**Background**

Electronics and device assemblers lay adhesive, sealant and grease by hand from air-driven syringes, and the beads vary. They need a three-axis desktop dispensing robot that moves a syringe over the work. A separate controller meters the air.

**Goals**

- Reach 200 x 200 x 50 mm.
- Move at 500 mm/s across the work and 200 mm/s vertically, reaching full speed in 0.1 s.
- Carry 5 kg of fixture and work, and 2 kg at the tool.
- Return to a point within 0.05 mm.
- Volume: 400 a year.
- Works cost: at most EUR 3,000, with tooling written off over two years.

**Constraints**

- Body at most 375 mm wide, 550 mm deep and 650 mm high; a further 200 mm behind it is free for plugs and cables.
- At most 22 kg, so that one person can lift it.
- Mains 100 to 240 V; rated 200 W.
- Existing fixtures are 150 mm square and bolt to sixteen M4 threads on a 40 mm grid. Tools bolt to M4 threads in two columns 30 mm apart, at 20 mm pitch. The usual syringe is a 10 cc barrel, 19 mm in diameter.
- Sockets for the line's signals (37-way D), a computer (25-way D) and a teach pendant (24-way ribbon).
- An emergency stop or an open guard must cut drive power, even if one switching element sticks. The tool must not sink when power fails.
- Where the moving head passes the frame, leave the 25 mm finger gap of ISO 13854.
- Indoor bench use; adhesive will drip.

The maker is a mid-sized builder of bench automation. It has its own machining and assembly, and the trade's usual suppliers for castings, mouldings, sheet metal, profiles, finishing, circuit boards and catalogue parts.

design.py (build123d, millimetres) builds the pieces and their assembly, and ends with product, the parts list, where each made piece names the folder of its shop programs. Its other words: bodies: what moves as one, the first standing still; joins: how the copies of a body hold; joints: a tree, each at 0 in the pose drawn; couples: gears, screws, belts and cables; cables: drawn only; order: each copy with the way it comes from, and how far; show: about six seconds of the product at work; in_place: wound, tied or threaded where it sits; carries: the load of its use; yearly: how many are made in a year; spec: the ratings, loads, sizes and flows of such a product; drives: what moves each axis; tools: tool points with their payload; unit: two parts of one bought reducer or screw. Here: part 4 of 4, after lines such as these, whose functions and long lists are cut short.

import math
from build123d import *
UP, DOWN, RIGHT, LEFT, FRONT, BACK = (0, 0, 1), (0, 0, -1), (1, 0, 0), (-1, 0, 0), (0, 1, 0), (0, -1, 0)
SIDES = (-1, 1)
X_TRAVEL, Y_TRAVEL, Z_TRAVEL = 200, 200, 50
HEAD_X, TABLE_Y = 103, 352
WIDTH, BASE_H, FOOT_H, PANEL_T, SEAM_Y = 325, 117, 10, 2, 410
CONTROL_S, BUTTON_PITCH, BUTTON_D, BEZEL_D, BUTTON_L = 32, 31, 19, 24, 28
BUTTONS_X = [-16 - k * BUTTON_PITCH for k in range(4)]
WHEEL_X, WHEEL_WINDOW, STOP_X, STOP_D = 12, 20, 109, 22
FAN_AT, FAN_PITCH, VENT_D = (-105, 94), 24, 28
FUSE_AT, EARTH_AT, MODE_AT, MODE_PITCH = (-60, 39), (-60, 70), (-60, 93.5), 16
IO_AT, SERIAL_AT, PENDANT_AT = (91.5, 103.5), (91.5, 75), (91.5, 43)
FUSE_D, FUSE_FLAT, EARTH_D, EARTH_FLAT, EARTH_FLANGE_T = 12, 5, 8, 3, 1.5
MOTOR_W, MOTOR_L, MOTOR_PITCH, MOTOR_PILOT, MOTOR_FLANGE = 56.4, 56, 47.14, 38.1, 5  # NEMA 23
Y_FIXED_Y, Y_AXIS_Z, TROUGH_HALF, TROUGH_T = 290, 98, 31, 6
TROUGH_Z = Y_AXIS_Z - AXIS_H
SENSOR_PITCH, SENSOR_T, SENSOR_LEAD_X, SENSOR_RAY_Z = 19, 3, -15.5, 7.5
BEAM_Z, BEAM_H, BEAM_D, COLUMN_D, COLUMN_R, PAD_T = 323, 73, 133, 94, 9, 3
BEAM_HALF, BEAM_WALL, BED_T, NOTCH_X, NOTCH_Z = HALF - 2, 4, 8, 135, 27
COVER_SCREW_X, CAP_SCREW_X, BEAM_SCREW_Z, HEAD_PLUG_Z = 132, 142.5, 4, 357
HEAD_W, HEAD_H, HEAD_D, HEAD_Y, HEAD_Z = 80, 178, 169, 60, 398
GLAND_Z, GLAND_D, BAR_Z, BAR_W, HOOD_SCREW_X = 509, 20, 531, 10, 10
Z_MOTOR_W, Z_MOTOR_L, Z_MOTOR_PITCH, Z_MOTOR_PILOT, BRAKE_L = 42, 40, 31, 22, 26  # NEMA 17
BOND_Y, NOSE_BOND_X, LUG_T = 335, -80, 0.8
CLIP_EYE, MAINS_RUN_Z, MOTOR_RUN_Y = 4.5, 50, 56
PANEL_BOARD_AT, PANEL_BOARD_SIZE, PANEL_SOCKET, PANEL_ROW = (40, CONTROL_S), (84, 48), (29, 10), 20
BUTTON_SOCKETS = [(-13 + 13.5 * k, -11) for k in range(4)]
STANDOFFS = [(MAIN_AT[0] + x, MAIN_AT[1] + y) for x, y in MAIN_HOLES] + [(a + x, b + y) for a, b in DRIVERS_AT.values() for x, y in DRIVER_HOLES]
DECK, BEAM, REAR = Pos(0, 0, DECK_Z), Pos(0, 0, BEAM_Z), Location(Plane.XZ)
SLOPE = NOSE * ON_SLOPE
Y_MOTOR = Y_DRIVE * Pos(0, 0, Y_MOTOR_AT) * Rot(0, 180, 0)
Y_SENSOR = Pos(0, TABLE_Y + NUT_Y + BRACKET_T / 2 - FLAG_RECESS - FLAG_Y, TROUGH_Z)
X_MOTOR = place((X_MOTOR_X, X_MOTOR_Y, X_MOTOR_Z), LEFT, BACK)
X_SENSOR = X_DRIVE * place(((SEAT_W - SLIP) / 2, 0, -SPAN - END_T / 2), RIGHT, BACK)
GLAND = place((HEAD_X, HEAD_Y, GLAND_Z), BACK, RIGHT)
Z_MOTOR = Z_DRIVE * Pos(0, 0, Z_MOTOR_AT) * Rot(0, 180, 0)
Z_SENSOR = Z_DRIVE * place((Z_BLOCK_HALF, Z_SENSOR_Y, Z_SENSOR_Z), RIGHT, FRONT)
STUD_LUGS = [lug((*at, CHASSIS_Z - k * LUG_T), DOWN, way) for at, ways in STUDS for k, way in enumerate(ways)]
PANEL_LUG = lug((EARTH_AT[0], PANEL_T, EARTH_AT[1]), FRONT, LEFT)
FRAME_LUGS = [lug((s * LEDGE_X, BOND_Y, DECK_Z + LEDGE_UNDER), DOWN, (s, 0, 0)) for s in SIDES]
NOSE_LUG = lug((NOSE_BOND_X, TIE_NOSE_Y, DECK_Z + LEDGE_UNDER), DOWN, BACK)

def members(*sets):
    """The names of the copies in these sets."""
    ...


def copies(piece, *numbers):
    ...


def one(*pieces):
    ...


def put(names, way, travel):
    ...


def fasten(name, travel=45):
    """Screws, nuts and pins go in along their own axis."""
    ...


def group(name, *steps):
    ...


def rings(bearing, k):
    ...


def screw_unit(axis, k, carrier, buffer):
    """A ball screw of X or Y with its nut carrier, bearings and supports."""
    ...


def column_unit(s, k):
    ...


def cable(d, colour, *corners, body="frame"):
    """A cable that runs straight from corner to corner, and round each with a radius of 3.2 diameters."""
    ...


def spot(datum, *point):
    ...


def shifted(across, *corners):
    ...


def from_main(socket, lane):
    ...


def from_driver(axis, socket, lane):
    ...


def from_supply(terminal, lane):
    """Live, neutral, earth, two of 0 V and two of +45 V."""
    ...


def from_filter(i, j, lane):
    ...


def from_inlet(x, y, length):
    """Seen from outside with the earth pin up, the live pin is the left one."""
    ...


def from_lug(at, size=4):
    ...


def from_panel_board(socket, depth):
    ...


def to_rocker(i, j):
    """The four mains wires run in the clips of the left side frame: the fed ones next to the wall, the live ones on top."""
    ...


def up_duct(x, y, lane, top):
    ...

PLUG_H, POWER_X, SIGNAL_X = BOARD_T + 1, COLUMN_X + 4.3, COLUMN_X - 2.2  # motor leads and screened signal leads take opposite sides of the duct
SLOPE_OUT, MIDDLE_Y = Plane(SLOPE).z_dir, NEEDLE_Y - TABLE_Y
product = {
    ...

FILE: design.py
    # Mains, 100 to 240 V, 2.5 A: inlet, fuse in the live core, two-pole rocker switch, filter, power supply.
    # Earth: from the inlet, by the slackest of its three wires, to a stud of its own on the bare supply chassis; from two more studs to the power supply,
    # the rear panel, the nose and each side frame. The lugs bite through the anodising; deck, board chassis and bottom cover hang on screws in bare threads.
    # +45 V, 3.7 A from the power supply to the main board; it is trimmed down from 48 V, to leave the drivers room for what the motors give back.
    # Motor rail, 45 V, 3.3 A, through the force-guided relays K1 and K2 and a precharge resistor, which K3 then bridges: a 3 A fuse for each driver board
    # (TMC2160A with eight transistors; limited to 2.1 A rms and 60 W for X and Y, 1.5 A and 30 W for Z). Each draws 1.4 A at most, over two 3 A contacts a pole.
    # +24 V, 0.4 A from each of two converters behind a 1 A fuse: stop loops and Z brake, and fan and K3; a PTC fuse lies in each lead.
    # +5 V, 0.6 A from a third converter: home sensors, panel board, lamps and pendant; +3.3 V from it for processor, memory and serial ports.
    # X, Z and Y motors: driver boards 1, 2 and 3, each by 4 x 0.5 mm2 on a VH plug. X and Z climb the right duct.
    # Z brake: transistor Q5 of the main board, fed through stop loop A. It shares the head cable with the Z motor and the Z sensor.
    # Home sensors: filtered inputs of the main board, by screened leads. The steppers run open loop, with no encoders. Fan: the main board's fan socket.
    # Stop loops A and B: each runs through a contact of the emergency stop, the pendant socket and the I/O socket (guard) to the coil of K1 or K2, and is latched
    # off until a reset finds both relays open. Either cuts the drives; a socket that is not used takes a bridging plug.
    # On each board, sockets of one series and size have one pin-out: the leads to panel board, mode switch and computer take PH plugs, which fit no other socket.
    # Leads end at the boards, motors and sensors in keyed JST plugs, which are not drawn
    "cables": [
        {"d": 9, "finish": "#4c4c50 rubber", "through": [  # the free loop to the head
            ["frame", [0, -48, HEAD_PLUG_Z], BACK], ["frame", [0, -63, HEAD_PLUG_Z], BACK], ["frame", [-2, -118, 420], [0, -0.2, 1]],
            ["frame", [14, -104, 475], [0.5, 0.75, 0.4]], ["head", [HEAD_X, HEAD_Y - 28, GLAND_Z], FRONT], ["head", [HEAD_X, HEAD_Y + 9, GLAND_Z], FRONT]]},
        cable(5, "black", spot(GLAND, 0, 0, -9), spot(GLAND, 0, 0, -40), spot(Z_MOTOR, 0, -55, 5 - Z_MOTOR_L), spot(Z_MOTOR, 0, -27, 5 - Z_MOTOR_L), body="head"),  # Z motor
        cable(3, "red", spot(GLAND, 0, 3, -9), spot(GLAND, 0, 3, -25), spot(Z_MOTOR, 0, -60, -Z_MOTOR_L - 8), spot(Z_MOTOR, 0, -27, -Z_MOTOR_L - 8), body="head"),  # brake
        cable(2.5, "grey", spot(GLAND, 3, 0, -9), spot(GLAND, 3, 0, -25), (HEAD_X + 35, 130, GLAND_Z), spot(Z_SENSOR, SENSOR_LEAD_X, 80, 17),
              spot(Z_SENSOR, SENSOR_LEAD_X, 0, 17), spot(Z_SENSOR, SENSOR_LEAD_X, 0, 8), body="head"),  # Z sensor
        cable(5, "black", *from_driver("z", "motor", 52), *up_duct(POWER_X, 109, 52, 370), (POWER_X, 45, 370), (40, 45, 370), (-6, 45, HEAD_PLUG_Z),
              (-6, 9, HEAD_PLUG_Z)),  # Z motor to the beam's socket
        cable(4, "grey", *from_main("head", 62), *up_duct(SIGNAL_X, 110, 62, 378), (SIGNAL_X, 32, 378), (50, 32, 378), (8, 32, HEAD_PLUG_Z),
              (8, 9, HEAD_PLUG_Z)),  # brake and Z sensor
        cable(5, "black", *from_driver("x", "motor", 40), *up_duct(POWER_X, 103.5, 40, 360), (POWER_X, MOTOR_RUN_Y, 360),
              *[(x, MOTOR_RUN_Y, BEAM_Z + BEAM_WALL + CLIP_EYE) for x in (100, -20)],
              spot(X_MOTOR, 0, -31, -MOTOR_L - 5), spot(X_MOTOR, 0, -10, -MOTOR_L - 5)),  # X motor
        cable(2.5, "grey", *from_main("x home", 70), *up_duct(SIGNAL_X, 115, 70, 387), (158, 55, 387), spot(X_SENSOR, SENSOR_LEAD_X, 0, 23),
              spot(X_SENSOR, SENSOR_LEAD_X, 0, 8)),  # X sensor
        cable(5, "black", *from_driver("y", "motor", 24), spot(Y_MOTOR, 0, 24 - Y_AXIS_Z, -MOTOR_L - 5), spot(Y_MOTOR, 0, -10, -MOTOR_L - 5)),  # Y motor
        cable(2.5, "grey", *from_main("y home", 32), spot(Y_SENSOR, SENSOR_LEAD_X, 0, 32 - TROUGH_Z), spot(Y_SENSOR, SENSOR_LEAD_X, 0, 0)),  # Y sensor
        *[cable(5, "grey", *from_main(axis, lane), *from_driver(axis, "control", lane)[::-1]) for axis, lane in (("x", 64), ("z", 56), ("y", 48))],  # drivers
        cable(4, "grey", *from_main("panel", 38), (0, 185, 38), *[(0, y, TROUGH_Z - TROUGH_T - CLIP_EYE) for y in (210, 360)], (50, 400, 50),
              *from_panel_board(PANEL_SOCKET, 25)[::-1]),  # panel board
        *[cable(3, "grey", *[spot(SLOPE, x, CONTROL_S, -BUTTON_L - z) for z in (0, 12.5 + 3.2 * k)], *from_panel_board(socket, 12.5 + 3.2 * k)[::-1])
          for k, (x, socket) in enumerate(zip(BUTTONS_X, BUTTON_SOCKETS))],  # buttons
        cable(4, "yellow", *from_main("stop", 40), (105, 365, 40), spot(SLOPE, STOP_X, CONTROL_S, -65), spot(SLOPE, STOP_X, CONTROL_S, -38)),  # emergency stop
        cable(1.3, "grey", *from_main("io", 68), (IO_AT[0], 30, 68), (IO_AT[0], 30, IO_AT[1]), (IO_AT[0], 9, IO_AT[1])),  # ribbon: inputs, outputs, dispenser and guard
        cable(4, "grey", *from_main("serial", 60), (78, 28, SERIAL_AT[1]), (78, 9, SERIAL_AT[1])),  # computer
        cable(5, "grey", *from_main("pendant", PENDANT_AT[1]), (PENDANT_AT[0], 35, PENDANT_AT[1]), (PENDANT_AT[0], 9, PENDANT_AT[1])),  # pendant and its stop
        *[cable(1.6, "grey", *shifted(s * 1.5, *from_main("mode", 36 + s), (-46, 20, 36 + s), (-46, 20, 70), (MODE_AT[0], 20, MODE_AT[1]), (MODE_AT[0], 11, MODE_AT[1])))
          for s in SIDES],  # mode switch
        *[cable(1.6, colour, *shifted(s * 1.25, *from_main("fan", 26 + s), (-40, 31, 26 + s), (-40, 31, 84 + s), (FAN_AT[0], 31, FAN_AT[1] + s), (FAN_AT[0], 12, FAN_AT[1] + s)))
          for s, colour in zip(SIDES, ("red", "black"))],  # fan
        cable(2.5, "brown", *from_inlet(-7, -2, 30), spot(REAR, *FUSE_AT, -52), spot(REAR, *FUSE_AT, -36)),  # live
        cable(2.5, "brown", (FUSE_AT[0], 26, FUSE_AT[1] + 5), (FUSE_AT[0], 26, 56), (-150, 62, 54), *to_rocker(-1, 1)),
        cable(2.5, "brown", *from_filter(-1, -1, 52), (-150, 92, 52), *to_rocker(1, 1)),
        cable(2.5, "brown", *from_filter(-1, 1, 52), *from_supply(0, 52)[::-1]),
        cable(2.5, "blue", *from_inlet(7, -2, 10), (-104, 44, 24), (-150, 70, 30), *to_rocker(-1, -1)),  # neutral
        cable(2.5, "blue", *from_filter(1, -1, 47), (-148, 100, 47), *to_rocker(1, -1)),
        cable(2.5, "blue", *from_filter(1, 1, 52), *from_supply(1, 52)[::-1]),
        cable(2.5, "green", *from_inlet(0, 2, 90), (-72, 112, 40.5), (-72, 60, 40.5), (-72, 52, 70), *from_lug(STUD_LUGS[0])[::-1]),  # earth
        cable(2.5, "green", *from_lug(STUD_LUGS[1]), (-60, 122, 64), *from_supply(2, 64)[::-1]),
        cable(2.5, "green", *from_lug(STUD_LUGS[2]), (-56, 46, 74), (-90, 26, 70), *from_lug(PANEL_LUG, EARTH_D)[::-1]),
        cable(2.5, "green", *from_lug(STUD_LUGS[3]), (-121.5, 347, 74), (-157.5, 341, 74), *from_lug(FRAME_LUGS[0])[::-1]),
        cable(2.5, "green", *from_lug(STUD_LUGS[4]), (-68.5, 347, 32), (157.5, BOND_Y, 32), *from_lug(FRAME_LUGS[1])[::-1]),
        cable(2.5, "green", *from_lug(STUD_LUGS[5]), *from_lug(NOSE_LUG)[::-1]),
        *[cable(2.5, colour, *from_supply(terminal, lane), *shifted(shift, *from_main("supply", lane)[::-1]))
          for colour, terminal, lane, shift in (("red", 6, 46, 2), ("black", 4, 50, -2))],  # 45 V
    ],
    "order": [
        put("Deck-1", UP, 50),
        put(copies("Y rail", 1, 2), UP, 40), fasten("y rails"), put(copies("Y guide block", 1, 2, 3, 4), FRONT, 140),
        put("Home sensor-1", UP, 90), fasten("y sensor", 90),
        group("y drive", *screw_unit("y", 1, "Nut bracket-1", "Long buffer")[:3], put("Flag-1", FRONT, 20), fasten("y flag"),
              *screw_unit("y", 1, "Nut bracket-1", "Long buffer")[3:], put("Y coupling-1", FRONT, 30),
              group("y motor", put("Motor mount-1", UP, 50), put(one("Motor", "Rotor"), FRONT, 40), fasten("y motor")), put("@y motor", FRONT, 40), fasten("y coupling")),
        put("@y drive", UP, 100), fasten("y supports"),
        put("Saddle-1", UP, 40), fasten("saddle"), fasten("nut bracket"),
        fasten("deck dowels"), put(one("Right side frame", "Left side frame"), DOWN, 30), fasten("side frames", 130),
        *[{"put": [name], "path": [[-20 * s, 0, 0], [0, 0, -130]]} for name, s in zip(members("frame lugs"), SIDES)],
        fasten("frame bonds", 130), fasten("mains clips", 30), fasten("trough clips"),
        *column_unit(-1, 1), *column_unit(1, 2), fasten("column feet", 140),
        put("Grommet-1", UP, 20), put(copies("Column duct", 1, 2), UP, 200), fasten("duct feet", 140),
        group("bridge", put("Beam-1", UP, 50), fasten("top dowels"), put(copies("X rail", 1, 2), UP, 80), fasten("x rails", 80), put(copies("X guide block", 1, 2), RIGHT, 90),
              put(copies("Socket post", 1, 2), UP, 80), fasten("socket posts"), fasten("beam clips", 80), put("X motor mount-1", UP, 80), fasten("x mount"),
              put("Carriage plate-1", UP, 80), fasten("carriage", 80), fasten("yoke dowels", 80),
              group("x drive", *screw_unit("x", 2, "Yoke-1", "X buffer")[:3], put("Flag-2", RIGHT, 20), fasten("x flag"), *screw_unit("x", 2, "Yoke-1", "X buffer")[3:],
                    put("Home sensor-2", RIGHT, 20), fasten("x sensor")),
              put("@x drive", UP, 90), fasten("x supports"), fasten("yoke", 70)),
        put("@bridge", UP, 40), fasten("column tops", 100), fasten("duct tops", 100),
        {"put": ["Motor-2", "Rotor-2"], "path": [[30, 0, 0], [0, 0, 90]]}, fasten("x motor"), put("Screw pulley-1", LEFT, 30), fasten("screw pulley"),
        group("belt", put("Motor pulley-1", UP, 50), {"put": ["Belt-1"], "in_place": "wound"}), put("@belt", LEFT, 30), fasten("motor pulley"),
        put("Centre strip-1", UP, 20), fasten("strip"),
        put("Beam cover-1", BACK, 90), fasten("beam cover"), put(["D25 socket shell-2", "D25 socket insert-2"], BACK, 20), fasten("beam posts"),
        put("Right end cap-1", RIGHT, 40), put("Left end cap-1", LEFT, 40), fasten("caps behind"), fasten("caps in front"),
        fasten("angle dowels"), put("Head angle-1", UP, 20), fasten("angle", 70),
        group("z unit", put("Backplate-1", UP, 50), fasten("backplate dowels"), put("Z rail-1", FRONT, 30), fasten("z rail"), put(copies("Z guide block", 1, 2), UP, 120),
              group("z slide", put("Z slide-1", UP, 50), put("Flag-3", UP, 20), fasten("z flag")), put("@z slide", FRONT, 30), fasten("slide"),
              group("z bearing block", put("Z bearing block-1", UP, 50), put("Buffer-1", DOWN, 20), put("Home sensor-3", RIGHT, 20), fasten("z sensor")),
              put("@z bearing block", UP, 70), fasten("z block"), put(one("Z ball screw", "Z ball nut"), DOWN, 210), fasten("z nut"),
              put(rings("Z bearing", 1), UP, 40), put(rings("Z bearing", 2), UP, 40), put("Z locknut-1", UP, 30), put("Z retainer-1", UP, 30), fasten("z retainer"),
              put("Z coupling-1", UP, 30),
              group("z motor", put("Motor shelf-1", UP, 50), put(["Z motor-1", "Z rotor-1"], UP, 40), fasten("z motor")),
              put("@z motor", UP, 40), fasten("z shelf"), fasten("z coupling"),
              group("head floor", put("Head floor-1", UP, 50), put("Buffer-2", UP, 20)), put("@head floor", DOWN, 30), fasten("z floor")),
        put("@z unit", FRONT, 30), fasten("backplate"),
        put("Hood-1", UP, 320), put("Hood bar-1", RIGHT, 90), fasten("hood behind"), fasten("hood in front"), put("Gland-1", BACK, 20), put("Nut M20-1", FRONT, 20),
        put("Hood side-1", LEFT, 20), fasten("hood side -1"), put("Hood side-2", RIGHT, 20), fasten("hood side 1"),
        put(one("Head plug", "Plug boot"), BACK, 20), fasten("head plug"),
        put("Tool plate-1", FRONT, 30), fasten("tool plate"), put("Syringe holder-1", FRONT, 20), fasten("holder", 60),
        put(one("Syringe", "Needle", "Air adapter"), UP, 130), fasten("syringe"), fasten("hose clip"),
        put(copies("Nose tie", 1, 2), DOWN, 110), fasten("ties", 130),
        group("nose", put("Nose-1", UP, 50), put("Cover end-1", UP, 20), fasten("cover end", 130),
              put("Mains switch-1", FRONT, 30), put("Nut M20-2", BACK, 30), fasten("nose lug", 130), fasten("nose bond", 130),
              *[step for k, name in enumerate(("Shot", "Reset", "Stop", "Start"), 1)
                for step in (put([f"Button-{k}", f"{name} lens-1"], SLOPE_OUT, 45), put(f"Button nut-{k}", -SLOPE_OUT, 40))],
              put(one("Emergency stop", "Stop mushroom"), SLOPE_OUT, 50), put("Nut M22-1", -SLOPE_OUT, 45), fasten("spacers"),
              group("panel board", put("Panel board-1", UP, 50), put("Thumbwheel-1", SLOPE_OUT, 20)), put("@panel board", -SLOPE_OUT, 45), fasten("panel board")),
        put("@nose", FRONT, 50), fasten("nose", 130),
        put("Nose cheek-1", LEFT, 20), fasten("cheek -1"), put("Nose cheek-2", RIGHT, 20), fasten("cheek 1"),
        put("Y cover-1", UP, 30), fasten("y cover"), put("Work plate-1", UP, 30), fasten("work plate"),
        group("rear panel", put("Rear panel-1", UP, 50), put(one("Mains inlet", "Fuse holder", "Earth terminal"), BACK, 45), put("Nut M12-1", FRONT, 45),
              put(one("D37 socket shell", "D37 socket insert"), BACK, 20), put(one("D25 socket shell", "D25 socket insert"), BACK, 20),
              put([*one("Pendant socket shell", "Pendant socket insert"), *copies("Pendant socket bail", 1, 2)], BACK, 20),
              fasten("inlet"), fasten("pendant"), fasten("rear posts"), fasten("rear nuts"),
              fasten("panel lug", 20), fasten("earth nut"), put("Earth washer-1", BACK, 20), fasten("earth screw"),
              put(one("Fan", "Mode switch"), FRONT, 20), fasten("fan"), fasten("fan nuts"), fasten("mode switch")),
        put("@rear panel", BACK, 50), fasten("rear panel"),
        fasten("chassis spacers", 130),
        group("supply", put("Supply chassis-1", UP, 50), put(copies("Earth stud", 1, 2, 3), UP, 20),
              put(one("Power supply", "Supply terminals", "Mains filter", "Filter terminals"), DOWN, 30), fasten("supply"), fasten("filter"), fasten("filter nuts"),
              *[put(name, DOWN, 30) for name in members("stud lugs")], fasten("stud nuts")),
        put("@supply", DOWN, 110), fasten("chassis -1", 110),
        group("boards", put("Board chassis-1", UP, 50), put(copies("Standoff", *range(1, len(STANDOFFS) + 1)), UP, 20),
              put(["Main board-1", *copies("Driver board", 1, 2, 3)], DOWN, 30), fasten("boards")),
        put("@boards", DOWN, 110), fasten("chassis 1", 110),  # the harness is plugged in now, from below; the bottom cover carries no lead
        group("bottom cover", put("Bottom cover-1", UP, 50), put("Sill-1", UP, 30), fasten("sill")),
        put("@bottom cover", DOWN, 50), fasten("bottom cover"), fasten("panel to sill"), put(copies("Foot", 1, 2, 3, 4), DOWN, 20), fasten("feet"),
    ],
    "show": [
        {"move": {"x": 55 - HEAD_X, "y": MIDDLE_Y + 55}, "seconds": 0.7}, {"move": {"z": -Z_TRAVEL}, "seconds": 0.5},
        {"move": {"x": -55 - HEAD_X}, "seconds": 0.7, "steady": True}, {"move": {"y": MIDDLE_Y - 55}, "seconds": 0.7, "steady": True},
        {"move": {"x": 55 - HEAD_X}, "seconds": 0.7, "steady": True}, {"move": {"y": MIDDLE_Y + 55}, "seconds": 0.7, "steady": True},
        {"move": {"x": -HEAD_X, "y": MIDDLE_Y, "z": -30}, "seconds": 0.6}, {"move": {"z": -Z_TRAVEL}, "seconds": 0.3},
        {"move": {"z": 0}, "seconds": 0.4}, {"move": {"x": 0, "y": 0}, "seconds": 0.8},
    ],
    "spec": {"size": [WIDTH, None, HEAD_Z + HEAD_H], "volts": 230, "watts": 200,
             "grams": 17000},
}
